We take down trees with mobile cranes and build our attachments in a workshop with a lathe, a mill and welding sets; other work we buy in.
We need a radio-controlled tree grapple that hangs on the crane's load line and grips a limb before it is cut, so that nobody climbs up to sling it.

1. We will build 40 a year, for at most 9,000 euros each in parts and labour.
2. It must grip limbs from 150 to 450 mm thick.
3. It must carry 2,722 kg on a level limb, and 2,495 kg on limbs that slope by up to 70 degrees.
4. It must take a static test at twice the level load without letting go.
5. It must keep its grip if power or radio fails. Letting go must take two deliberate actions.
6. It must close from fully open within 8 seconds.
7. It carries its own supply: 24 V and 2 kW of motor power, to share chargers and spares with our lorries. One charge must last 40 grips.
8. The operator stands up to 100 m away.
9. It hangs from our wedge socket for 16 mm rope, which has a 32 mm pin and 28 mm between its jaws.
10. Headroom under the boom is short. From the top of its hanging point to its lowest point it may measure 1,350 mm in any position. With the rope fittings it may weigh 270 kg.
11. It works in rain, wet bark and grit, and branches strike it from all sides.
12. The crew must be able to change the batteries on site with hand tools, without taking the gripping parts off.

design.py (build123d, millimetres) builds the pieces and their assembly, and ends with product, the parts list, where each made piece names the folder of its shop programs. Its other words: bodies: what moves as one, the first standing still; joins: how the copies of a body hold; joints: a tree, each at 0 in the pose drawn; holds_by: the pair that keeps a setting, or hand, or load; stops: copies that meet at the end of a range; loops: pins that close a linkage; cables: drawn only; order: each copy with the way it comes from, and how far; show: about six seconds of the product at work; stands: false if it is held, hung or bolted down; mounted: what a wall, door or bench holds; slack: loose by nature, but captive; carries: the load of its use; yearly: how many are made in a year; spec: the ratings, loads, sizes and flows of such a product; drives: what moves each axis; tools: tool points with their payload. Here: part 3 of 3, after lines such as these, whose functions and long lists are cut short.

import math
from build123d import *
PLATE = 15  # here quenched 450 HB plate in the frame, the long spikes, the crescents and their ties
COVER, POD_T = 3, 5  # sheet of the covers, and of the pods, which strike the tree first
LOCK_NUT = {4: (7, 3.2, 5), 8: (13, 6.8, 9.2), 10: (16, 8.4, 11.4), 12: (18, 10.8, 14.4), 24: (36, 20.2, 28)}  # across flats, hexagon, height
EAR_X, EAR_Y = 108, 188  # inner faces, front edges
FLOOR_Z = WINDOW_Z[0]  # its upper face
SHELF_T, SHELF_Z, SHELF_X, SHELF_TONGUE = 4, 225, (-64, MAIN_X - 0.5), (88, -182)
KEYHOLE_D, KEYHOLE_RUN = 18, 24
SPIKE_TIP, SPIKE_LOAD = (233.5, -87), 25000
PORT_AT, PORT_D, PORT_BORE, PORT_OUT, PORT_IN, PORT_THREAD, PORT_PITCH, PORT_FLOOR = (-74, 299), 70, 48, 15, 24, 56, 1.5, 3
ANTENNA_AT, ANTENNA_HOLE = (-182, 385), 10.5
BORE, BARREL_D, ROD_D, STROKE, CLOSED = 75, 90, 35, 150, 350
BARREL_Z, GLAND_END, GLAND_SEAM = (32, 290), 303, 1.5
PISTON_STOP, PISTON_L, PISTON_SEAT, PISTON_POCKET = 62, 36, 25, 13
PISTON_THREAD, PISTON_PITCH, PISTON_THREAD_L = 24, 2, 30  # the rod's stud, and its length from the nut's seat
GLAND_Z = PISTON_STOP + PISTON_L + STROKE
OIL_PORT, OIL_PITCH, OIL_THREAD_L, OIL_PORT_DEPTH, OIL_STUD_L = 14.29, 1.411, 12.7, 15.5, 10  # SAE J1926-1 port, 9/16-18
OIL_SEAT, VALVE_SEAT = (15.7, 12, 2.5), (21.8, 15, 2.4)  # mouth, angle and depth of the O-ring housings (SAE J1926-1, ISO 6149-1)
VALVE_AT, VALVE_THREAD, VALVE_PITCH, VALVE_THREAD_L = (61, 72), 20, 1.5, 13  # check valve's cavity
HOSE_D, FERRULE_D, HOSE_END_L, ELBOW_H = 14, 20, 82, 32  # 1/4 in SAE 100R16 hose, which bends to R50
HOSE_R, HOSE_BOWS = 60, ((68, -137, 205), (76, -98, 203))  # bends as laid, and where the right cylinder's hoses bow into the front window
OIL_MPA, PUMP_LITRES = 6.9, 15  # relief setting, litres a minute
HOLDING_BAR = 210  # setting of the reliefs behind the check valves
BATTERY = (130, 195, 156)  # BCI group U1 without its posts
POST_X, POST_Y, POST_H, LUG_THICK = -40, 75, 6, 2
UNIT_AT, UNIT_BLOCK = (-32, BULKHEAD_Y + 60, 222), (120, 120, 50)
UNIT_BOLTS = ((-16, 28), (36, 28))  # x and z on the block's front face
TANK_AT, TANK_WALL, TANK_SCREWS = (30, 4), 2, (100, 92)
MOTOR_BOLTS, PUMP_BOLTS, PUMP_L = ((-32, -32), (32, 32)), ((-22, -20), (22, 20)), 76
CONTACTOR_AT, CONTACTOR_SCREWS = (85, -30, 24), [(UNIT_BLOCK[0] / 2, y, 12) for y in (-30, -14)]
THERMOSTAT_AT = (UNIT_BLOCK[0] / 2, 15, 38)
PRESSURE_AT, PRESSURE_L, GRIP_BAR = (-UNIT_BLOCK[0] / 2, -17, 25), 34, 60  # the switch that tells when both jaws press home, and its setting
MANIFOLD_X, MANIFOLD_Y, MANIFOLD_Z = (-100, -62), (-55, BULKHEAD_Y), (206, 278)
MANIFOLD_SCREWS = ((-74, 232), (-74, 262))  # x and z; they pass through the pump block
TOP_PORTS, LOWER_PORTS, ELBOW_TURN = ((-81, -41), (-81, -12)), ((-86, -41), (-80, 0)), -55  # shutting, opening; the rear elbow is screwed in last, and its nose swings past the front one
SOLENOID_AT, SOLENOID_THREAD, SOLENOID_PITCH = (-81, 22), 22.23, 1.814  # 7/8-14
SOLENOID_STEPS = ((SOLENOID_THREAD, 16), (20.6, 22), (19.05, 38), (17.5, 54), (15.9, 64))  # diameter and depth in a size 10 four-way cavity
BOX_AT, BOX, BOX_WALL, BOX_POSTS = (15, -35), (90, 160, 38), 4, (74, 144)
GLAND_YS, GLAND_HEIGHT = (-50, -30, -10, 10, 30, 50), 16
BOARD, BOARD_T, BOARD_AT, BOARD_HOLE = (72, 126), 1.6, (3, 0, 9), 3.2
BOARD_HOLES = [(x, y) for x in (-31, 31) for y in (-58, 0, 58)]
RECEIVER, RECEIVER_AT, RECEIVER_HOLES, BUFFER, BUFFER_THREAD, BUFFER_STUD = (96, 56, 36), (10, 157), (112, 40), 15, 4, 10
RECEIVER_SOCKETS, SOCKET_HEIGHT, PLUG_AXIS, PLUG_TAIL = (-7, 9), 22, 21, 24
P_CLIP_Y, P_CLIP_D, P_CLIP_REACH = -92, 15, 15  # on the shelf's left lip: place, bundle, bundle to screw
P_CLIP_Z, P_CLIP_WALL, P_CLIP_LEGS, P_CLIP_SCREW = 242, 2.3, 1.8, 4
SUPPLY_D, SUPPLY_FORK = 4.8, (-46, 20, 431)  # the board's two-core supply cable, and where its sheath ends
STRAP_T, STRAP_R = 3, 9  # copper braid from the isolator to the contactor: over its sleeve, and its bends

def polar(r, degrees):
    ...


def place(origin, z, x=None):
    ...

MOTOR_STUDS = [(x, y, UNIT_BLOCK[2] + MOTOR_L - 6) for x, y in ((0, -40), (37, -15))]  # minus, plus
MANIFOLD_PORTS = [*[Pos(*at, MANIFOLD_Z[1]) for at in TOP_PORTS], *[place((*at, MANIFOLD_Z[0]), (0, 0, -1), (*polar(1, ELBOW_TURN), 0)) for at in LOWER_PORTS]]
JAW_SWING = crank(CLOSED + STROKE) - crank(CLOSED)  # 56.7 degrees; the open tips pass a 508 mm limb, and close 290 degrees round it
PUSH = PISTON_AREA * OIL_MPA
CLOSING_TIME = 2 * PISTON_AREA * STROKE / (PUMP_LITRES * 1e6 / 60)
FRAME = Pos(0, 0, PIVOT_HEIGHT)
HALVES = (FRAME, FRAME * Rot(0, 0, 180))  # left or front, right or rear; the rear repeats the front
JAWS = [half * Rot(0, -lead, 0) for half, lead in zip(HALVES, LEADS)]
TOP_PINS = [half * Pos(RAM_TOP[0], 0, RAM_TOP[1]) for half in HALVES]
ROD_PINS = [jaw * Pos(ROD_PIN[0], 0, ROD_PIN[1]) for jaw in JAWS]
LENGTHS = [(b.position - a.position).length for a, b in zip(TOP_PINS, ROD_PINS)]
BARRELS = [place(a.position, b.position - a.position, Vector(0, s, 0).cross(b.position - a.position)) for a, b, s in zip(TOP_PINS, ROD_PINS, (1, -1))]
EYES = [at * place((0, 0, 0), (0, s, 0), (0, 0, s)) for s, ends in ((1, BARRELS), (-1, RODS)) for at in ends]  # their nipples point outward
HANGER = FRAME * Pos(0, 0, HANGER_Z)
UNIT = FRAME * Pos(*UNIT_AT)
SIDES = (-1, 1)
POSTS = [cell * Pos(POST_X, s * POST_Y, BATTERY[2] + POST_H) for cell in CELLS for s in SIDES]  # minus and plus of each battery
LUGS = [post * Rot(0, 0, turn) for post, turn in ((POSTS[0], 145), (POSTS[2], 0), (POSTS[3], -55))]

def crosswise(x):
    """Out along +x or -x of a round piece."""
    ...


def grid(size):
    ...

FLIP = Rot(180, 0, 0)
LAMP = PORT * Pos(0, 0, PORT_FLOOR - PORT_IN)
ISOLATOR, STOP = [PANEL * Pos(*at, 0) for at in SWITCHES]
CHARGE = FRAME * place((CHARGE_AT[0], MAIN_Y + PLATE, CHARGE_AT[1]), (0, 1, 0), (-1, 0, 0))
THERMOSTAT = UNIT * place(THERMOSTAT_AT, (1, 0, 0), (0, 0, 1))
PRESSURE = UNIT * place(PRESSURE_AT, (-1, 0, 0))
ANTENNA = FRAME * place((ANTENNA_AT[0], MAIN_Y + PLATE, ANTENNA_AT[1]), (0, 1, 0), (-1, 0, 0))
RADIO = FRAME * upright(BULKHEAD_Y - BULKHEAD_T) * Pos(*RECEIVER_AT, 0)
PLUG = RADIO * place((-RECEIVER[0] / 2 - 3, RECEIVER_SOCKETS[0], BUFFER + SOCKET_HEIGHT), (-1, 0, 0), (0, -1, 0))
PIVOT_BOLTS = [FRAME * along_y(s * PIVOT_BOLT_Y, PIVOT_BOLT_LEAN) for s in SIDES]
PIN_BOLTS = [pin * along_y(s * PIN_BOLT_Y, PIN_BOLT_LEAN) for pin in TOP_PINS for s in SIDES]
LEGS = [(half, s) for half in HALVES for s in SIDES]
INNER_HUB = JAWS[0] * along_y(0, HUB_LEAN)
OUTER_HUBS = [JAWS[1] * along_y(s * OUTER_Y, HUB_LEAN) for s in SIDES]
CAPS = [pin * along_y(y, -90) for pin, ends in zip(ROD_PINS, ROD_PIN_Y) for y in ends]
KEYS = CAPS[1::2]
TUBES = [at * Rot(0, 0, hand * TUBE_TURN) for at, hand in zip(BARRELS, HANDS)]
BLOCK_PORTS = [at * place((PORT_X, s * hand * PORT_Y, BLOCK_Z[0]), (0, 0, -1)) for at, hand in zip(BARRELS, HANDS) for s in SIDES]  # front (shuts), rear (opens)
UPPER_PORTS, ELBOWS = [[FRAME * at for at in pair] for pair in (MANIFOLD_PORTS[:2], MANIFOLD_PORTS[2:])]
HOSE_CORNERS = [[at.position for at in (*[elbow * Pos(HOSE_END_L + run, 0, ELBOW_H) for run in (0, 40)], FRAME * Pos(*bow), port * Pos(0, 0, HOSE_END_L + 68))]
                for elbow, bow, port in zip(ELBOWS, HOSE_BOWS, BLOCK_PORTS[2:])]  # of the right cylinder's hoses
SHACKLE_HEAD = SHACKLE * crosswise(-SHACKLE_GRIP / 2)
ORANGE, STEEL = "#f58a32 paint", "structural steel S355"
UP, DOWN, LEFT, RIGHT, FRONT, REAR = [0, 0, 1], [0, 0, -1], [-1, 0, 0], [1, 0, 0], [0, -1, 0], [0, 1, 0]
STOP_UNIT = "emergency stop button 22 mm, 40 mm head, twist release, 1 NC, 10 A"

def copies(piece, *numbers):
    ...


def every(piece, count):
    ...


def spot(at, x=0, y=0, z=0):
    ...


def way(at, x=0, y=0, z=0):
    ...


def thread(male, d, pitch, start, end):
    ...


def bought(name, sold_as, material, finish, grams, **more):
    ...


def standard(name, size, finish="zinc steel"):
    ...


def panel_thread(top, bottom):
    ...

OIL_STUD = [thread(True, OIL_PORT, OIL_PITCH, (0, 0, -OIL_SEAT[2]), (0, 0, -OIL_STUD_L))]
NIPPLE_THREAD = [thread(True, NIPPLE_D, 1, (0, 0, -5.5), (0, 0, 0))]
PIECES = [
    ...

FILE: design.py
    standard("Cover bolt", "ISO4017 M8x20"),
    standard("Cover washer", "ISO7089 M8"),
    standard("Pod screw", "ISO7380 M6x16"),
    standard("Pivot bolt", "ISO4017 M12x100", ORANGE),
    standard("Pivot nut", "ISO7040 M12", ORANGE),
    standard("Pin bolt", "ISO4017 M10x65", ORANGE),
    standard("Pin nut", "ISO7040 M10", ORANGE),
    standard("Cap bolt", "ISO4017 M10x20", ORANGE),
    bought("Piston nut", "fine-pitch lock nut, ISO 10512 M24 x 2, class 8", "steel", "zinc steel", 115,  # tightened to 250 N m
           threads=[thread(False, PISTON_THREAD, PISTON_PITCH, (0, 0, 0), (0, 0, LOCK_NUT[PISTON_THREAD][2]))]),
    standard("Unit bolt", "ISO4017 M10x25"),
    standard("Manifold screw", "ISO4762 M6x130"),
    standard("Motor screw", "ISO4762 M6x150"),
    standard("Pump screw", "ISO4762 M6x85"),
    standard("Tank screw", "ISO4762 M6x60"),
    standard("Contactor screw", "ISO4762 M6x12"),
    standard("Terminal bolt", "ISO4017 M6x12"),
    standard("Clamp nut", "ISO7040 M8"),
    standard("Board screw", "ISO7045 M3x6"),
    standard("Lid screw", "ISO4762 M4x12"),
    standard("Box screw", "ISO4762 M4x12"),
    standard("Receiver nut", "ISO10511 M4"),
    standard("Clip screw", "ISO7045 M4x6"),
    standard("Cable gland", "GLAND M12", "black plastic"),
    bought("Gland O-ring", "ORING 70x3", "rubber NBR", "black rubber", 2),
    bought("Back-up ring", "scarf-cut back-up ring 70.2 x 75 x 1.5, ISO 3601-4, 400 bar", "PTFE", "white plastic", 1.8, flexible=True),
    bought("Rod O-ring", "O-ring 21.5 x 2, NBR 90 Shore A", "rubber NBR", "black rubber", 0.3),
    bought("Hub nipple", "cone-headed lubricator M8x1, DIN 71412 A", "zinc steel", "zinc steel", 4.4, threads=NIPPLE_THREAD),
    bought("Eye nipple", "flush lubricator M8x1, DIN 3405 A", "zinc steel", "zinc steel", 3.3, threads=NIPPLE_THREAD),
    bought("Rod seal", "U-cup seal for a 35 mm rod, 45 x 7, 400 bar", "TPU", "blue plastic", 4.2),
    bought("Wiper", "rod wiper 35 x 43 x 5/8", "rubber NBR", "black rubber", 3),
    bought("Wear ring", "split piston guide strip 75 x 72 x 9.7, ISO 10766", "PTFE", "brown plastic", 7, flexible=True),
    bought("Piston seal", "double-acting piston seal 75 x 64 x 4.2, ISO 7425: hard polyurethane ring on an energiser, 400 bar", "TPU", "blue plastic", 6),
    bought("Check valve", f"double pilot-operated check valve cartridge M20x1.5, 20 l/min, 350 bar, pilot ratio 5, with reliefs set to {HOLDING_BAR} bar",
           "steel", "zinc steel", 100, threads=[thread(True, VALVE_THREAD, VALVE_PITCH, (0, 0, -VALVE_SEAT[2]), (0, 0, -VALVE_THREAD_L))]),
    bought("Hose end", "crimped 1/4 in hose end with 37 degree swivel and 9/16-18 O-ring adaptor, 350 bar", "steel", "zinc steel", 130, threads=OIL_STUD),
    bought("Hose elbow", "crimped 1/4 in hose end with 37 degree swivel and 9/16-18 adjustable elbow, 350 bar", "steel", "zinc steel", 170, threads=OIL_STUD),
    bought("Hose guard", "spiral hose guard sleeve for a 14 mm hose, 1.5 wall, 240 long", "HDPE", "black plastic", 17, flexible=True),
    bought("Pump block", "centre block of a hydraulic power pack, with coupling, gauge port and relief valve set to 69 bar", "aluminium", "aluminium", 1800,
           threads=[*[thread(False, 10, 1.5, (x, -UNIT_BLOCK[1] / 2, z), (x, 24 - UNIT_BLOCK[1] / 2, z)) for x, z in UNIT_BOLTS],
                    *[thread(False, 6, 1, (*at, UNIT_BLOCK[2]), (*at, UNIT_BLOCK[2] - 11)) for at in MOTOR_BOLTS],
                    *[thread(False, 6, 1, (*at, 0), (*at, 11)) for at in PUMP_BOLTS],
                    *[thread(False, 6, 1, (x, y, z), (x - 11, y, z)) for x, y, z in CONTACTOR_SCREWS],
                    thread(False, 4, 0.7, THERMOSTAT_AT, spot(Pos(*THERMOSTAT_AT), x=-9)),
                    thread(False, OIL_PORT, OIL_PITCH, *[spot(place(PRESSURE_AT, (-1, 0, 0)), z=-depth) for depth in (OIL_SEAT[2], OIL_THREAD_L)])]),
    bought("Oil thermostat", "sealed bimetal thermostat on an M4 stud, opens at 70 C and resets itself, 24 V 10 A", "brass", "brass", 14,
           threads=[thread(True, 4, 0.7, (0, 0, 0), (0, 0, -6))]),
    bought("Pressure switch", f"hydraulic pressure switch on a 9/16-18 O-ring stud, closes at {GRIP_BAR} bar, 24 V 1 A, IP67, with moulded lead",
           "steel", "zinc steel", 90, threads=OIL_STUD),
    bought("Gear pump", "gear pump 5 cm3 a turn, 210 bar, with suction strainer", "aluminium", "aluminium", 1600),
    bought("Tank", "steel oil tank 2.7 l of the power pack, with spill-proof breather", "mild steel", "dark grey paint", 2100,
           threads=[thread(False, 6, 1, spot(at), spot(at, z=-11)) for at in grid(TANK_SCREWS)]),  # weighed dry; its oil adds 2 kg
    bought("Pump motor", "brushed DC pump motor 24 V 2 kW, 3000 rpm, short duty, with thermal cut-out and radio suppression capacitors", "steel", "black paint", 7200),
    bought("Contactor", "DC contactor 200 A, coil 24 V 1 A", "steel", "zinc steel", 420),
    bought("Valve manifold", "stacking manifold of the power pack: one size 10 valve cavity, two pairs of work ports", "aluminium", "dark grey paint", 720,
           threads=[*[thread(False, OIL_PORT, OIL_PITCH, spot(at, z=-OIL_SEAT[2]), spot(at, z=-OIL_THREAD_L)) for at in MANIFOLD_PORTS],
                    *[thread(False, 6, 1, (x, MANIFOLD_Y[1], z), (x, MANIFOLD_Y[1] - 13, z)) for x, z in MANIFOLD_SCREWS],
                    thread(False, SOLENOID_THREAD, SOLENOID_PITCH, (*SOLENOID_AT, MANIFOLD_Z[1]), (*SOLENOID_AT, MANIFOLD_Z[1] - SOLENOID_STEPS[0][1]))]),
    bought("Solenoid valve", "hydraulic cartridge valve 4/3, size 10, centre with A and B to tank, two coils 24 V 20 W, 20 l/min, 210 bar",
           "steel", "black plastic", 680, threads=[thread(True, SOLENOID_THREAD, SOLENOID_PITCH, (0, 0, 0), (0, 0, -13))]),
    bought("Battery", "sealed lead-acid battery 12 V 35 Ah, group U1", "ABS", "dark grey plastic", 11300,
           threads=[thread(False, 6, 1, (POST_X, s * POST_Y, BATTERY[2] + POST_H), (POST_X, s * POST_Y, BATTERY[2] + POST_H - 12)) for s in SIDES]),
    bought("Cable lug", "crimped tube lug 25 mm2 for M6", "copper", "tin", 12),
    bought("Fuse block", "battery terminal fuse block with fuses 150 A and 5 A, 58 V", "PA6", "red plastic", 28),
    bought("Control box", "enclosure IP66 160 x 90 x 38 with threaded inserts", "PC", "light grey plastic", 170,
           threads=[*[thread(False, 4, 0.7, spot(at, z=z), spot(at, z=z + s * 10)) for at in grid(BOX_POSTS) for z, s in ((0, 1), (BOX[2], -1))],
                    *[thread(False, 3, 0.5, spot(Pos(*BOARD_AT), *at), spot(Pos(*BOARD_AT), *at, -7)) for at in BOARD_HOLES],
                    *[thread(False, 12, 1.5, (-BOX[0] / 2, y, GLAND_HEIGHT), (BOX_WALL - BOX[0] / 2, y, GLAND_HEIGHT)) for y in GLAND_YS]]),
    bought("Control box lid", "gasketed lid of the enclosure", "PC", "light grey plastic", 70),
    bought("Receiver", "crane radio receiver 24 V with monitored stop relay and three hold-to-run outputs 1 A, two-way, with one input shown by a lamp on the transmitter, range 122 m, IP66", "PA6", "yellow plastic", 260,
           threads=[thread(True, 12, 1, *[(-RECEIVER[0] / 2 - x, RECEIVER_SOCKETS[0], SOCKET_HEIGHT) for x in (0, 12)])]),
    bought("Receiver plug", "right-angle plug M12, eight poles, A-coded, 2 A, with cord grip", "PA6",
           "black plastic", 12, threads=[thread(False, 12, 1, (0, 0, 0), (0, 0, 9))]),
    bought("Rubber mount", "rubber buffer mount 15 x 15 M4, two studs 10 mm", "rubber CR", "black rubber", 8,
           threads=[thread(True, BUFFER_THREAD, 0.7, (0, 0, z), (0, 0, z + s * BUFFER_STUD)) for z, s in ((0, -1), (BUFFER, 1))]),
    bought("Harness clip", f"rubber-lined steel cable clamp for a bundle of {P_CLIP_D} mm, band 12 wide", "zinc steel", "zinc steel", 8),

    bought("Antenna", "right-angle stub antenna with M10 bulkhead bush", "brass", "light grey plastic", 45, threads=[thread(True, 10, 1, (0, 0, -2), (0, 0, -PLATE - 9))]),
    bought("Antenna nut", "panel nut M10x1", "brass", "nickel", 3, threads=[thread(False, 10, 1, (0, 0, 0), (0, 0, 3))]),
    bought("Battery lamp", "signal lamp 22 mm, LED, 24 V 20 mA, red", "PC", "#4a0f0c plastic", 17, threads=panel_thread(0, -27)),
    bought("Stop button", STOP_UNIT, "PA6", "red plastic", 28, threads=panel_thread(0, -13)),
    bought("Stop contacts", STOP_UNIT, "PA6", "grey plastic", 17),
    bought("Isolator", "battery isolator switch 24 V 200 A with a second pole of 10 A, 22 mm neck", "PA6", "black plastic", 150, threads=panel_thread(13, -COVER)),
    bought("Charge socket", "charging socket 24 V 10 A, two poles, keyed, with cap", "PA6", "black plastic", 25, threads=panel_thread(0, -24)),
    bought("Panel nut", "panel nut M22x1.5", "PA6", "black plastic", 2, threads=[thread(False, 22, 1.5, (0, 0, 0), (0, 0, 5))]),
    bought("Port nut", "slotted round nut M56x1.5", "steel", "zinc steel", 55, threads=[thread(False, PORT_THREAD, PORT_PITCH, (0, 0, 0), (0, 0, 8))]),
]


def put(what, side=None, travel=None, **more):
    return {"put": [what] if isinstance(what, str) else what, **({"from": side, "travel": travel} if side else {}), **more}


def screw_in(names, places, travel):
    """Each piece comes in along its own z."""
    return [put(name, way(at, z=1), travel) for name, at in zip(names, places)]


def group(name, *steps):
    return {"group": name, "steps": list(steps)}


def welds(*pairs):
    return [[a, b, "weld"] for a, others in pairs for b in others]


def cylinder(k, side):
    """Bodies, joins and order of assembly of one cylinder."""
    n, axis, outward = k + 1, way(BARRELS[k], z=1), way(TUBES[k], x=1)
    back = way(BARRELS[k], z=-1)
    barrel, block = f"{side.title()} barrel-1", f"{side.title()} valve block-1"
    base, tube, port, guard, check, gland, gland_ring, backup, rod_seal, wiper, rod, rod_ring, piston, wear_ring, piston_seal, nut = [f"{piece}-{n}" for piece in (
        "Cylinder base", "Transfer tube", "Rod port", "Tube guard", "Check valve", "Gland", "Gland O-ring", "Back-up ring", "Rod seal",
        "Wiper", "Rod", "Rod O-ring", "Piston", "Wear ring", "Piston seal", "Piston nut")]
    eyes, nipples, ends = copies("Cylinder eye", n, n + 2), copies("Eye nipple", n, n + 2), copies("Hose end", 2 * n - 1, 2 * n)
    bushes = [copies("Eye bush", 2 * e - 1, 2 * e) for e in (n, n + 2)]
    fit_out = [[*screw_in(bushes[e], (EYES[k + 2 * e], EYES[k + 2 * e] * FLIP), 45), put(nipples[e], way(EYES[k + 2 * e], y=1), 15)] for e in (0, 1)]
    bodies = {f"{side} barrel": [barrel, base, eyes[0], *bushes[0], nipples[0], block, check, tube, port, guard, gland, gland_ring, backup, rod_seal, wiper, *ends],
              f"{side} rod": [rod, eyes[1], *bushes[1], nipples[1], rod_ring, piston, wear_ring, piston_seal, nut]}
    joins = [*welds((barrel, [base, block, port, guard]), (eyes[0], [base]), (eyes[1], [rod])),
             [tube, port, "solder"], [tube, block, "solder"],  # silver-brazed by torch
             *[[bush, eye, "press"] for eye, pair in zip(eyes, bushes) for bush in pair]]
    order = [  # "opened": the closed seals are stretched or folded into their grooves
        group(f"{side} gland", put(gland), *[put(ring, in_place="opened") for ring in (rod_seal, wiper, backup, gland_ring)]),
        group(f"{side} piston", put(piston), *[put(ring, in_place="opened") for ring in (wear_ring, piston_seal)]),
        group(f"{side} rod", put(rod), put(eyes[1], axis, 20), *fit_out[1], put(f"@{side} gland", back, 230),
              put(rod_ring, in_place="opened"), put(f"@{side} piston", back, 60), put(nut, back, 35)),
        group(f"{side} cylinder", put(barrel), put(port, outward, 15), put(tube, back, 20), put(block, back, 20), put(guard, outward, 40),  # then it is honed
              put(base, back, 35), put(eyes[0], back, 20), *fit_out[0],  # the base's V-groove is welded all round before the eye covers it
              put(check, REAR, 80), put(f"@{side} rod", axis, 260), put(ends, back, 20)),
    ]
    return bodies, joins, order


def lead(d, finish, *corners, radius=None, last=("frame", 0)):
    """A cable or hose through corners in the frame, bent round each of them; its last points may lie on another body."""
    points = [Vector(spot(FRAME, *c)) if isinstance(c, tuple) else Vector(c) for c in corners]
    ways = [(b - a).normalized() for a, b in zip(points, points[1:])]
    through = [(points[0], ways[0])]
    for point, a, b in zip(points[1:], ways, ways[1:]):
        r, half = radius or 3.4 * d, math.radians(a.get_angle(b)) / 2
        for p, w in ((point - a * r * math.tan(half), a), (point + (b - a) * r * math.tan(half / 2) / (2 * math.cos(half)), (a + b).normalized()),
                     (point + b * r * math.tan(half), b)):
            if min((p - through[-1][0]).length, (p - points[-1]).length) > 0.8 * d:
                through.append((p, w))
    through.append((points[-1], ways[-1]))
    return {"d": d, "finish": finish, "through": [[last[0] if k >= len(through) - last[1] else "frame", list(p), list(w)] for k, (p, w) in enumerate(through)]}


def hose(body, port, *corners):
    return lead(HOSE_D, "#4a4a4e rubber", *corners, spot(port, z=HOSE_END_L), radius=HOSE_R, last=(body, 1))


def signal(k, riser, *corners, d=5):
    """From the control board's terminal, out through gland k and up beside the batteries."""
    y, z = BOX_AT[1] + GLAND_YS[k], FLOOR_Z + GLAND_HEIGHT
    return lead(d, "black rubber", (BOX_AT[0] - 26, y, z), (riser, y, z), *corners)


def clipped(r, angle, top):
    """The straight rise of a cable that lies r from the middle of the harness clip."""
    dx, dy = polar(r, angle)
    return [(SHELF_X[0] - P_CLIP_WALL - P_CLIP_D / 2 + dx, P_CLIP_Y + dy, z) for z in (150, P_CLIP_Z, top)]


def stroke(out):
    """Both rods this far from home."""
    return {f"{side} rod": round(CLOSED + out - length, 1) for side, length in zip(("left", "right"), LENGTHS)}


LEFT_CYLINDER, RIGHT_CYLINDER = cylinder(0, "left"), cylinder(1, "right")
FUSE = POSTS[1] * Pos(-20, 0, 8)
MINUS = spot(UNIT * Pos(*MOTOR_STUDS[0]), z=14)
CONTACTOR = UNIT * Pos(*CONTACTOR_AT) * Pos(0, 0, 70)
STRAP = [spot(ISOLATOR, 13, -4, -40), spot(ISOLATOR, 13, -29, -40), spot(CONTACTOR, -4, 37, 7), spot(CONTACTOR, -4, 37, -11), spot(CONTACTOR, -4, 17, -11)]
HOSE_LOOP = MANIFOLD_Z[1] + HOSE_END_L + 65
SPIKES = [name for leg in range(4) for name in (*copies("Long spike", leg + 1), *copies("Spike heel", leg + 1), *copies("Short spike", leg + 1),
                                                *copies("Spike bolt", 2 * leg + 1, 2 * leg + 2), *copies("Spike nut", 2 * leg + 1, 2 * leg + 2))]
UNIT_PARTS = ["Pump block-1", "Gear pump-1", "Tank-1", "Pump motor-1", "Contactor-1", "Oil thermostat-1", "Pressure switch-1", *every("Motor screw", 2),
              *every("Pump screw", 2), *every("Tank screw", 4), *every("Contactor screw", 2)]
RIGGING = ["Wedge socket-1", "Wedge-1", "Rope clip-1"]
RAM_DRIVE = {"rated": math.floor(PUSH), "peak": math.floor(PUSH), "speed": math.floor(STROKE / CLOSING_TIME), "brake": True}  # 4.2 to 4.8 kN m at each jaw

product = {
    "name": "Radio-controlled crane tree grapple",
    "yearly": 40,
    "pieces": {name: entry for piece in PIECES for name, entry in piece.items()},
    "bodies": {
        "line": ["Rope-1", "Rope seizing-1", "Rope tape-1", *RIGGING],
        "shackle": ["Shackle-1", "Shackle pin-1", "Split pin-1"],
        "frame": ["Front plate-1", "Rear plate-1", *every("Ear plate", 2), "Lug beam-1", "Lug-1", *every("Roof", 2), "Floor-1",
                  "Bulkhead-1", "Battery shelf-1", "Switch panel-1", *every("Pivot boss", 2), *every("Pin boss", 4),
                  *SPIKES, "Front cover-1", "Rear cover-1", *every("Pod cover", 2), *every("Cover washer", 4), *every("Cover bolt", 4), *every("Pod screw", 4),
                  "Port ring-1", "Port nut-1", "Main pin-1", *every("Pivot bolt", 2), *every("Pivot nut", 2),
                  *every("Barrel pin", 2), *every("Pin bolt", 4), *every("Pin nut", 4),
                  *UNIT_PARTS, *every("Unit bolt", 2), "Valve manifold-1", "Solenoid valve-1", *every("Manifold screw", 2), *copies("Hose end", 5, 6), *every("Hose elbow", 2), "Hose guard-1",
                  *every("Battery", 2), *every("Battery mat", 2), *every("Battery pad", 2), *every("Battery clamp", 2), *every("Clamp nut", 4),
                  *every("Battery tray", 2), "Fuse block-1", *every("Cable lug", 3), *every("Terminal bolt", 4),
                  "Control box-1", "Control box lid-1", "Control board-1", *every("Board screw", 6), *every("Lid screw", 4), *every("Box screw", 4), *every("Cable gland", 6),
                  "Receiver-1", "Receiver plug-1", *every("Rubber mount", 4), *every("Receiver nut", 4), "Antenna-1", "Antenna nut-1",
                  "Harness clip-1", "Clip screw-1",
                  "Battery lamp-1", "Stop button-1", "Stop contacts-1", "Isolator-1", "Charge socket-1", *every("Panel nut", 4)],
        "left jaw": [*copies("Jaw plate", 1, 2), "Inner hub-1", "Collar-1", *every("Inner tie", 2), *copies("Main bush", 1, 2),
                     "Hub nipple-1", "Inner rod pin-1", "Pin key-1", *copies("Pin cap", 1, 2), *copies("Cap bolt", 1, 2)],
        "right jaw": [*copies("Jaw plate", 3, 4), *every("Outer hub", 2), *copies("Collar", 2, 3), *every("Outer tie", 2),
                      *every("Jaw rib", 2), *copies("Main bush", 3, 4), *copies("Hub nipple", 2, 3),
                      "Outer rod pin-1", "Pin key-2", *copies("Pin cap", 3, 4), *copies("Cap bolt", 3, 4)],
        **LEFT_CYLINDER[0], **RIGHT_CYLINDER[0],
    },
    # MAG fillet welds, preheated on the quenched plate. Pivot bosses and hubs are welded on their shoulders' side only, away from the bushes' flanges.
    # Bosses and collars are welded on dummy pins, with the cross bolts in; then the bores are line-bored and the main pin's thrust faces are faced.
    # The ear plates' inner seams are unbroken; the outer ones stop beside the cylinder pins. The lug is welded all round, above the beam and below it.
    # Each heel is set against its leg and tacked with the spike bolted on. Glands, and all screws in tapped steel, go in with threadlocker.
    "joins": [
        *welds(("Front plate-1", ["Pivot boss-1", *copies("Pin boss", 1, 4), "Floor-1", "Battery shelf-1", *every("Ear plate", 2)]),
               ("Rear plate-1", ["Pivot boss-2", *copies("Pin boss", 2, 3), "Floor-1", "Battery shelf-1", *every("Ear plate", 2)]),
               ("Bulkhead-1", ["Floor-1", "Battery shelf-1"]), ("Lug beam-1", ["Lug-1", *every("Ear plate", 2)]), ("Switch panel-1", ["Ear plate-2"]),
               *[(roof, every("Ear plate", 2)) for roof in every("Roof", 2)],
               *[(spike, [heel]) for spike, heel in zip(every("Long spike", 4), every("Spike heel", 4))],
               ("Jaw plate-1", ["Inner hub-1", "Collar-1", *every("Inner tie", 2)]), ("Jaw plate-2", ["Inner hub-1", *every("Inner tie", 2)]),
               *[(f"Jaw plate-{n + 2}", [f"Outer hub-{n}", f"Collar-{n + 1}", f"Jaw rib-{n}", *every("Outer tie", 2)]) for n in (1, 2)]),
        *[[bush, hub, "press"] for bush, hub in zip(every("Main bush", 4), ("Inner hub-1", "Inner hub-1", *every("Outer hub", 2)))],
        *LEFT_CYLINDER[1], *RIGHT_CYLINDER[1],
        *[[f"{rubber}-{n}", f"{on}-{n}", "glue"] for rubber, on in (("Battery pad", "Battery"), ("Battery mat", "Battery tray")) for n in (1, 2)],  # self-adhesive sheet
        ["Rope seizing-1", "Rope-1", "tie"], ["Rope tape-1", "Rope-1", "tie"], ["Rope clip-1", "Rope-1", "clamp"],
        ["Hose guard-1", "Hose elbow-1", "clamp"],  # its springy turns are opened over the ferrule and close on it
        ["Wedge socket-1", "Rope-1", "rests"],
    ],
    "joints": [
        {"name": "hanger", "type": "hinge", "on": "line", "moves": "frame", "at": spot(HANGER), "axis": RIGHT, "range": [-70, 70], "holds_by": "load"},
        {"name": "shackle", "type": "hinge", "on": "frame", "moves": "shackle", "at": spot(HANGER), "axis": RIGHT, "slack": True},
        *[joint for k, side in enumerate(("left", "right")) for joint in (
            {"name": f"{side} jaw", "type": "hinge", "on": "frame", "moves": f"{side} jaw", "at": spot(FRAME), "axis": way(HALVES[k], y=1)},  # the stroke ends its swing
            {"name": f"{side} barrel", "type": "hinge", "on": "frame", "moves": f"{side} barrel", "at": spot(TOP_PINS[k]), "axis": way(HALVES[k], y=1)},
            {"name": f"{side} rod", "type": "slide", "on": f"{side} barrel", "moves": f"{side} rod", "at": spot(BARRELS[k], z=GLAND_END), "axis": way(BARRELS[k], z=1),
             "range": [CLOSED - LENGTHS[k], CLOSED + STROKE - LENGTHS[k]]})],
    ],
    "loops": [{"between": [f"{side} rod", f"{side} jaw"], "at": spot(pin), "axis": REAR} for side, pin in zip(("left", "right"), ROD_PINS)],
    "stops": [{"joint": f"{side} rod", "at": end - LENGTHS[k], "between": [f"Piston-{k + 1}", f"{stop}-{k + 1}"]}
              for k, side in enumerate(("left", "right")) for end, stop in ((CLOSED, "Cylinder base"), (CLOSED + STROKE, "Gland"))],
    "drives": [{"joint": "left rod", "by": ["Left barrel-1", "Piston-1"], **RAM_DRIVE}, {"joint": "right rod", "by": ["Right barrel-1", "Piston-2"], **RAM_DRIVE}],
    "tools": [{"on": plate, "at": spot(jaw, z=-520), "payload_kg": 1361} for plate, jaw in zip(("Jaw plate-1", "Jaw plate-3"), JAWS)],  # 2,722 kg between the two jaws
    # Supply: 24 V from two 12 V 35 Ah batteries in series.
    # Power rail, 110 A at relief pressure: plus post, 150 A fuse, isolator, contactor, pump motor, minus post, all in 25 mm2.
    # Control rail, 2 A: 5 A fuse, the isolator's second pole, control board, stop button.
    # The stop button's loop feeds the receiver and the stop relay K3, which feeds the other relays. The frame is no return.
    # The receiver holds K3 in while the link is up and the transmitter's own stop is out; either stop drops the contactor and centres the valve.
    # Board to receiver: 24 V, minus, "pump", "armed", "shut", "open", and back to it "home". The transmitter sends "open" only while two buttons are held.
    # Board to valve: two coils of 0.8 A on relays, and their return. The jaws move only with a valve relay and the pump's relay both in.
    # The shutting coil's plus also runs through the pressure switch and back to the board, as "home".
    # Board to contactor: its coil, 1 A, through the oil thermostat, which ends a long run against the relief valve.
    # Board to lamp: 20 mA under 23 V. Receiver to antenna: coaxial. Charging socket, 4 A: the 5 A fuse and the motor's minus stud.
    # The check valves are the brakes and need no current. A cable of several cores is one line, and only the battery posts have their lugs drawn
    "cables": [
        *[hose("left barrel", BLOCK_PORTS[k], spot(UPPER_PORTS[k], z=HOSE_END_L), (*TOP_PORTS[k], HOSE_LOOP),
               (-203, s * 88, HOSE_LOOP), (-203, s * 88, 240), spot(BLOCK_PORTS[k], z=HOSE_END_L + 31))
          for k, s in enumerate(SIDES)],
        *[hose("right barrel", BLOCK_PORTS[2 + k], *corners) for k, corners in enumerate(HOSE_CORNERS)],  # loop and bow keep all four hoses over R50 through the whole stroke
        lead(9, "red rubber", spot(LUGS[2], 27, 0, 5), spot(LUGS[2], 88, 0, 5), spot(LUGS[0], 88, 0, 5), spot(LUGS[0], 27, 0, 5)),
        lead(9, "red rubber", spot(FUSE, -16, -8), (22, 62, 412), (22, 76, 336), spot(ISOLATOR, -13, 0, -52)),  # these two loops let the batteries be drawn out
        lead(STRAP_T, "red rubber", *STRAP, radius=STRAP_R),  # flat braid of 25 mm2, 20 wide, with pressed M8 ends 80 apart
        lead(9, "red rubber", spot(CONTACTOR, -4, -13), (8, 46, 330), (8, 46, 432), spot(UNIT * Pos(*MOTOR_STUDS[1]), z=14)),
        lead(9, "black rubber", MINUS, (-32, 14, 424), spot(LUGS[1], 27, 0, 5)),
        signal(0, -76, *clipped(4.9, 270, 410), (PORT_AT[0], -132, 410), spot(LAMP, 0, 11, -38)),  # its loop lets the front cover come away
        signal(1, -76, *clipped(4.9, 180, 440), (36, 50, 440), (36, 101, 417), spot(STOP, 5, 14, -42)),
        signal(2, -76, *clipped(4.9, 0, 436), (67, 42, 436), (67, 42, 310), spot(CONTACTOR, 14, -7, -6)),
        lead(4, "black rubber", spot(CONTACTOR, 14, 7, -6), spot(CONTACTOR, 14, 45, -6), spot(THERMOSTAT, z=41), spot(THERMOSTAT, z=22)),
        lead(4, "black rubber", spot(PRESSURE, z=PRESSURE_L), (-148, 98, 247), (-112, SOLENOID_AT[1], MANIFOLD_Z[1] + 95),
             (SOLENOID_AT[0] - 13, SOLENOID_AT[1], MANIFOLD_Z[1] + 95)),  # to the valve's plug
        signal(3, -76, (-75, -74, 132), *clipped(0, 0, SUPPLY_FORK[2]), SUPPLY_FORK, d=SUPPLY_D),  # 2 x 0.75 mm2; its gland seals on the round sheath, and its two cores go on in sleeves
        lead(2.6, "black rubber", SUPPLY_FORK, MINUS),
        lead(2.6, "red rubber", SUPPLY_FORK, (-42, 36, 433), (54, 50, 433), (54, 86, 420), (54, 86, 378), spot(ISOLATOR, 6, 18, -46)),
        lead(2.6, "red rubber", spot(FUSE, -8, 11, -4), spot(ISOLATOR, -6, 18, -46)),
        signal(4, -76, *clipped(4.9, 90, 408), (-63, -60, 408), (-63, 0, 408), (*SOLENOID_AT, 408), (*SOLENOID_AT, MANIFOLD_Z[1] + 102)),
        signal(5, -71, spot(PLUG, PLUG_TAIL + 8, 0, PLUG_AXIS), spot(PLUG, PLUG_TAIL, 0, PLUG_AXIS)),
        lead(3, "black rubber", spot(RADIO, -RECEIVER[0] / 2 - 12, RECEIVER_SOCKETS[1], BUFFER + SOCKET_HEIGHT), (-62, 12, 166), (-59.9, 45.5, 190),
             (-59.9, 45.5, 295), (-100, 70, 305), (-125, 97, ANTENNA_AT[1]), (ANTENNA_AT[0], 97, ANTENNA_AT[1]), spot(ANTENNA, z=-PLATE - 9)),
        lead(2.6, "red rubber", spot(CHARGE, 0, 4, -30), spot(CHARGE, 0, 4, -48), (-96, 85, 304), (-96, 70, 425), (-60, 52, 425), (84, 52, 425), spot(FUSE, 0, -10, 6)),
        lead(2.6, "black rubber", spot(CHARGE, 0, -4, -30), spot(CHARGE, 0, -4, -45), (-96, 90, 296), (-96, 76, 428), MINUS),
    ],
    "order": [
        group("rear plate", put("Rear plate-1"), put("Pivot boss-2", REAR, 25), put(copies("Pin boss", 2, 3), FRONT, 15)),
        group("inner jaw", put("Jaw plate-2"), put(["Inner hub-1", *every("Inner tie", 2)], FRONT, 25), put("Jaw plate-1", FRONT, 25), put("Collar-1", FRONT, 15),
              put("Main bush-1", FRONT, 50), put("Main bush-2", REAR, 50), put("Hub nipple-1", way(INNER_HUB, x=1), 15)),
        group("outer jaw front", put("Jaw plate-4"), put(["Outer hub-2", "Jaw rib-2"], FRONT, 25), put("Collar-3", REAR, 15)),
        group("outer jaw", put("Jaw plate-3"), put(["Outer hub-1", "Jaw rib-1"], REAR, 25),
              put(["Collar-2", *every("Outer tie", 2)], FRONT, 15), put("@outer jaw front", FRONT, 25),
              put("Main bush-3", REAR, 50), put("Main bush-4", FRONT, 50), put(copies("Hub nipple", 2, 3), way(OUTER_HUBS[0], x=1), 15)),
        group("jaws", put("@inner jaw"), put("@outer jaw", RIGHT, 260)),
        *LEFT_CYLINDER[2], *RIGHT_CYLINDER[2],
        group("control box", put("Control box-1"), put(every("Cable gland", 6), LEFT, 15), put("Control board-1", UP, 40),
              put(every("Board screw", 6), UP, 35), put("Control box lid-1", UP, 15), put(every("Lid screw", 4), UP, 20)),
        *[group(f"battery {n}", put(f"Battery tray-{n}"), put(f"Battery mat-{n}", UP, 20), put(f"Battery-{n}", UP, 20),
                put(f"Battery pad-{n}", UP, 15), put(f"Battery clamp-{n}", UP, 210),
                put(lugs, UP, 15), put(copies("Terminal bolt", 2 * n - 1, 2 * n), UP, 20), *nut)  # the leads are bolted on before a battery goes in
          for n, lugs, nut in ((1, ["Cable lug-1", "Fuse block-1"], []), (2, copies("Cable lug", 2, 3), [put("Clamp nut-4", DOWN, 18)]))],
        *[group(f"spike {n}", put(f"Long spike-{n}"), put(f"Spike heel-{n}", way(half, x=1), 15)) for n, (half, _) in enumerate(LEGS, 1)],
        group("lug", put("Lug beam-1"), put("Lug-1", DOWN, 190)),
        group("power unit", put("Pump block-1"), put("Gear pump-1", DOWN, 15), put(every("Pump screw", 2), DOWN, 90),
              put("Tank-1", DOWN, 140), put(every("Tank screw", 4), UP, 65),
              put("Pump motor-1", UP, 15), put(every("Motor screw", 2), UP, 155), put("Contactor-1", RIGHT, 60), put(every("Contactor screw", 2), RIGHT, 60),
              put("Oil thermostat-1", RIGHT, 15)),
        group("port", put("Port ring-1"), put("Battery lamp-1", FRONT, 85), put("Panel nut-1", REAR, 45)),
        group("front cover", put("Front cover-1"), put("@port", FRONT, 70), put("Port nut-1", REAR, 70)),
        group("line", put(RIGGING), put("Rope-1", in_place="threaded"), put(["Rope seizing-1", "Rope tape-1"], in_place="wound")),
        put("Front plate-1"), put("Pivot boss-1", FRONT, 25), put([*copies("Pin boss", 1, 4), "Floor-1"], REAR, 15),
        put("Bulkhead-1", UP, 15), put("Battery shelf-1", UP, 60), put("@rear plate", REAR, 30),
        put(every("Ear plate", 2), UP, 540), put("@lug", UP, 110), put("Switch panel-1", REAR, 55), put(every("Roof", 2), UP, 100),
        put(["Stop button-1", "Charge socket-1"], REAR, 70), put("Panel nut-2", FRONT, 330), put("Panel nut-3", FRONT, 25),
        put("Stop contacts-1", FRONT, 340), put("Isolator-1", FRONT, 370), put("Panel nut-4", REAR, 55),
        put(every("Rubber mount", 4), FRONT, 15), put("Receiver-1", FRONT, 240), put(every("Receiver nut", 4), FRONT, 40), put("Receiver plug-1", LEFT, 150),
        put("@control box", FRONT, 240), put(every("Box screw", 4), DOWN, 20),
        put("@jaws", DOWN, 160), put("Main pin-1", FRONT, 345),
        *[put(name, path=[way(at, x=108), [0, 80 * s, 0]]) for name, at, s in zip(every("Pivot bolt", 2), PIVOT_BOLTS, SIDES)],
        *screw_in(every("Pivot nut", 2), [at * crosswise(-1) for at in PIVOT_BOLTS], 22),
        put("@left cylinder", way(BARRELS[0], x=1), 170), put("@right cylinder", way(BARRELS[1], x=1), 170),
        put([*every("Barrel pin", 2)], FRONT, 275), put(["Inner rod pin-1", "Outer rod pin-1"], FRONT, 185),
        *screw_in(every("Pin bolt", 4), [at * crosswise(1) for at in PIN_BOLTS], 70),
        *[put(name, path=[way(at, x=-15), way(half, -20, 0, -40), way(half, x=-160)]) for name, at, (half, _) in zip(every("Pin nut", 4), PIN_BOLTS, LEGS)],
        *screw_in(every("Pin key", 2), KEYS, 20), *screw_in(every("Pin cap", 4), CAPS, 15), *screw_in(every("Cap bolt", 4), CAPS, 25),
        put("@power unit", REAR, 150), put(every("Unit bolt", 2), FRONT, 30), put("Pressure switch-1", LEFT, 170), put("Harness clip-1", LEFT, 170), put("Clip screw-1", LEFT, 20),
        group("valve", put("Valve manifold-1"), put(["Solenoid valve-1", *copies("Hose end", 5, 6)], UP, 70), *screw_in(every("Hose elbow", 2), ELBOWS, 15)),
        put("@valve", LEFT, 230), put(every("Manifold screw", 2), REAR, 135), put("Hose guard-1", in_place="wound"),
        put("Antenna-1", REAR, 30), put("Antenna nut-1", FRONT, 15),
        put("@battery 1", path=[[0, 0, 20], [160, 0, 0]]), put(copies("Clamp nut", 1, 2), DOWN, 18),
        put("@battery 2", path=[[0, -KEYHOLE_RUN, 0], [0, 0, 20], [0, -230, 0]]), put("Clamp nut-3", DOWN, 18),
        *[step for n, (side, inward) in enumerate(((LEFT, RIGHT), (RIGHT, LEFT))) for step in (
            *[put(f"@spike {leg}", side, 20) for leg in (2 * n + 1, 2 * n + 2)], put(copies("Short spike", 2 * n + 1, 2 * n + 2), inward, 20),
            put(copies("Spike bolt", *range(4 * n + 1, 4 * n + 5)), side, 70), put(copies("Spike nut", *range(4 * n + 1, 4 * n + 5)), inward, 24))],
        *[step for n, (name, side) in enumerate((("@front cover", FRONT), ("Rear cover-1", REAR))) for step in (
            put(name, side, 80), put(copies("Cover washer", 2 * n + 1, 2 * n + 2), side, 10), put(copies("Cover bolt", 2 * n + 1, 2 * n + 2), side, 25))],
        *[step for n, side in enumerate((LEFT, RIGHT)) for step in (put(f"Pod cover-{n + 1}", side, 110), put(copies("Pod screw", 2 * n + 1, 2 * n + 2), side, 20))],
        put("@line", UP, 90), put("Shackle-1", path=[[0, 80, 0], [0, 0, 160]]), put("Shackle pin-1", LEFT, 210), put("Split pin-1", way(SHACKLE_HEAD, x=1), 50),
    ],
    "show": [
        {"move": stroke(2), "seconds": 1.3},
        {"move": {"hanger": 35}, "seconds": 0.8},
        {"move": stroke(STROKE - 4), "seconds": 1.8},
        {"move": {"hanger": 0}, "seconds": 0.8},
        {"move": stroke(2), "seconds": 1.4},
        {"move": {"left rod": 0, "right rod": 0}, "seconds": 0.9},
    ],
    # A level limb. One of 2,495 kg at 70 degrees also pries the jaws, until the cylinders' reliefs give and it rests with 50 kN on two long spikes.
    # Each heel then leaves 20 kN on the lower bolt's shank, which shears at 70 kN.
    "carries": [{"on": every("Jaw plate", 4), "newtons": 26700}],
    "spec": {
        "grams": 235000,
        "volts": 24, "watts": 2000,
        "work": [{"drive": f"{side} rod", "by": "fluid", "out": f"{side} jaw", "travel": math.floor(JAW_SWING), "newtons": 4e6, "rated": math.floor(PUSH)}
                 for side in ("left", "right")],
        "loads": [*[{"in": barrel, "bar": HOLDING_BAR} for barrel in ("Left barrel-1", "Right barrel-1")],
                  {"on": "Long spike-1", "newtons": SPIKE_LOAD, "way": UP, "at": spot(FRAME, -EAR_X - 1.5 * PLATE, -SPIKE_TIP[0], SPIKE_TIP[1])}],
        "flows": [{"of": "hydraulic oil", "bar": 10 * OIL_MPA, "in": spot(BLOCK_PORTS[2 * k + port], z=HOSE_END_L - 4), "out": spot(BARRELS[k], 28, 0, z), "bore": 3}
                  for k in (0, 1) for port, z in ((0, PISTON_STOP + 30), (1, GLAND_Z - 10))],
    },
    "stands": False,
    "mounted": ["Rope-1"],  # the crane holds its line
}
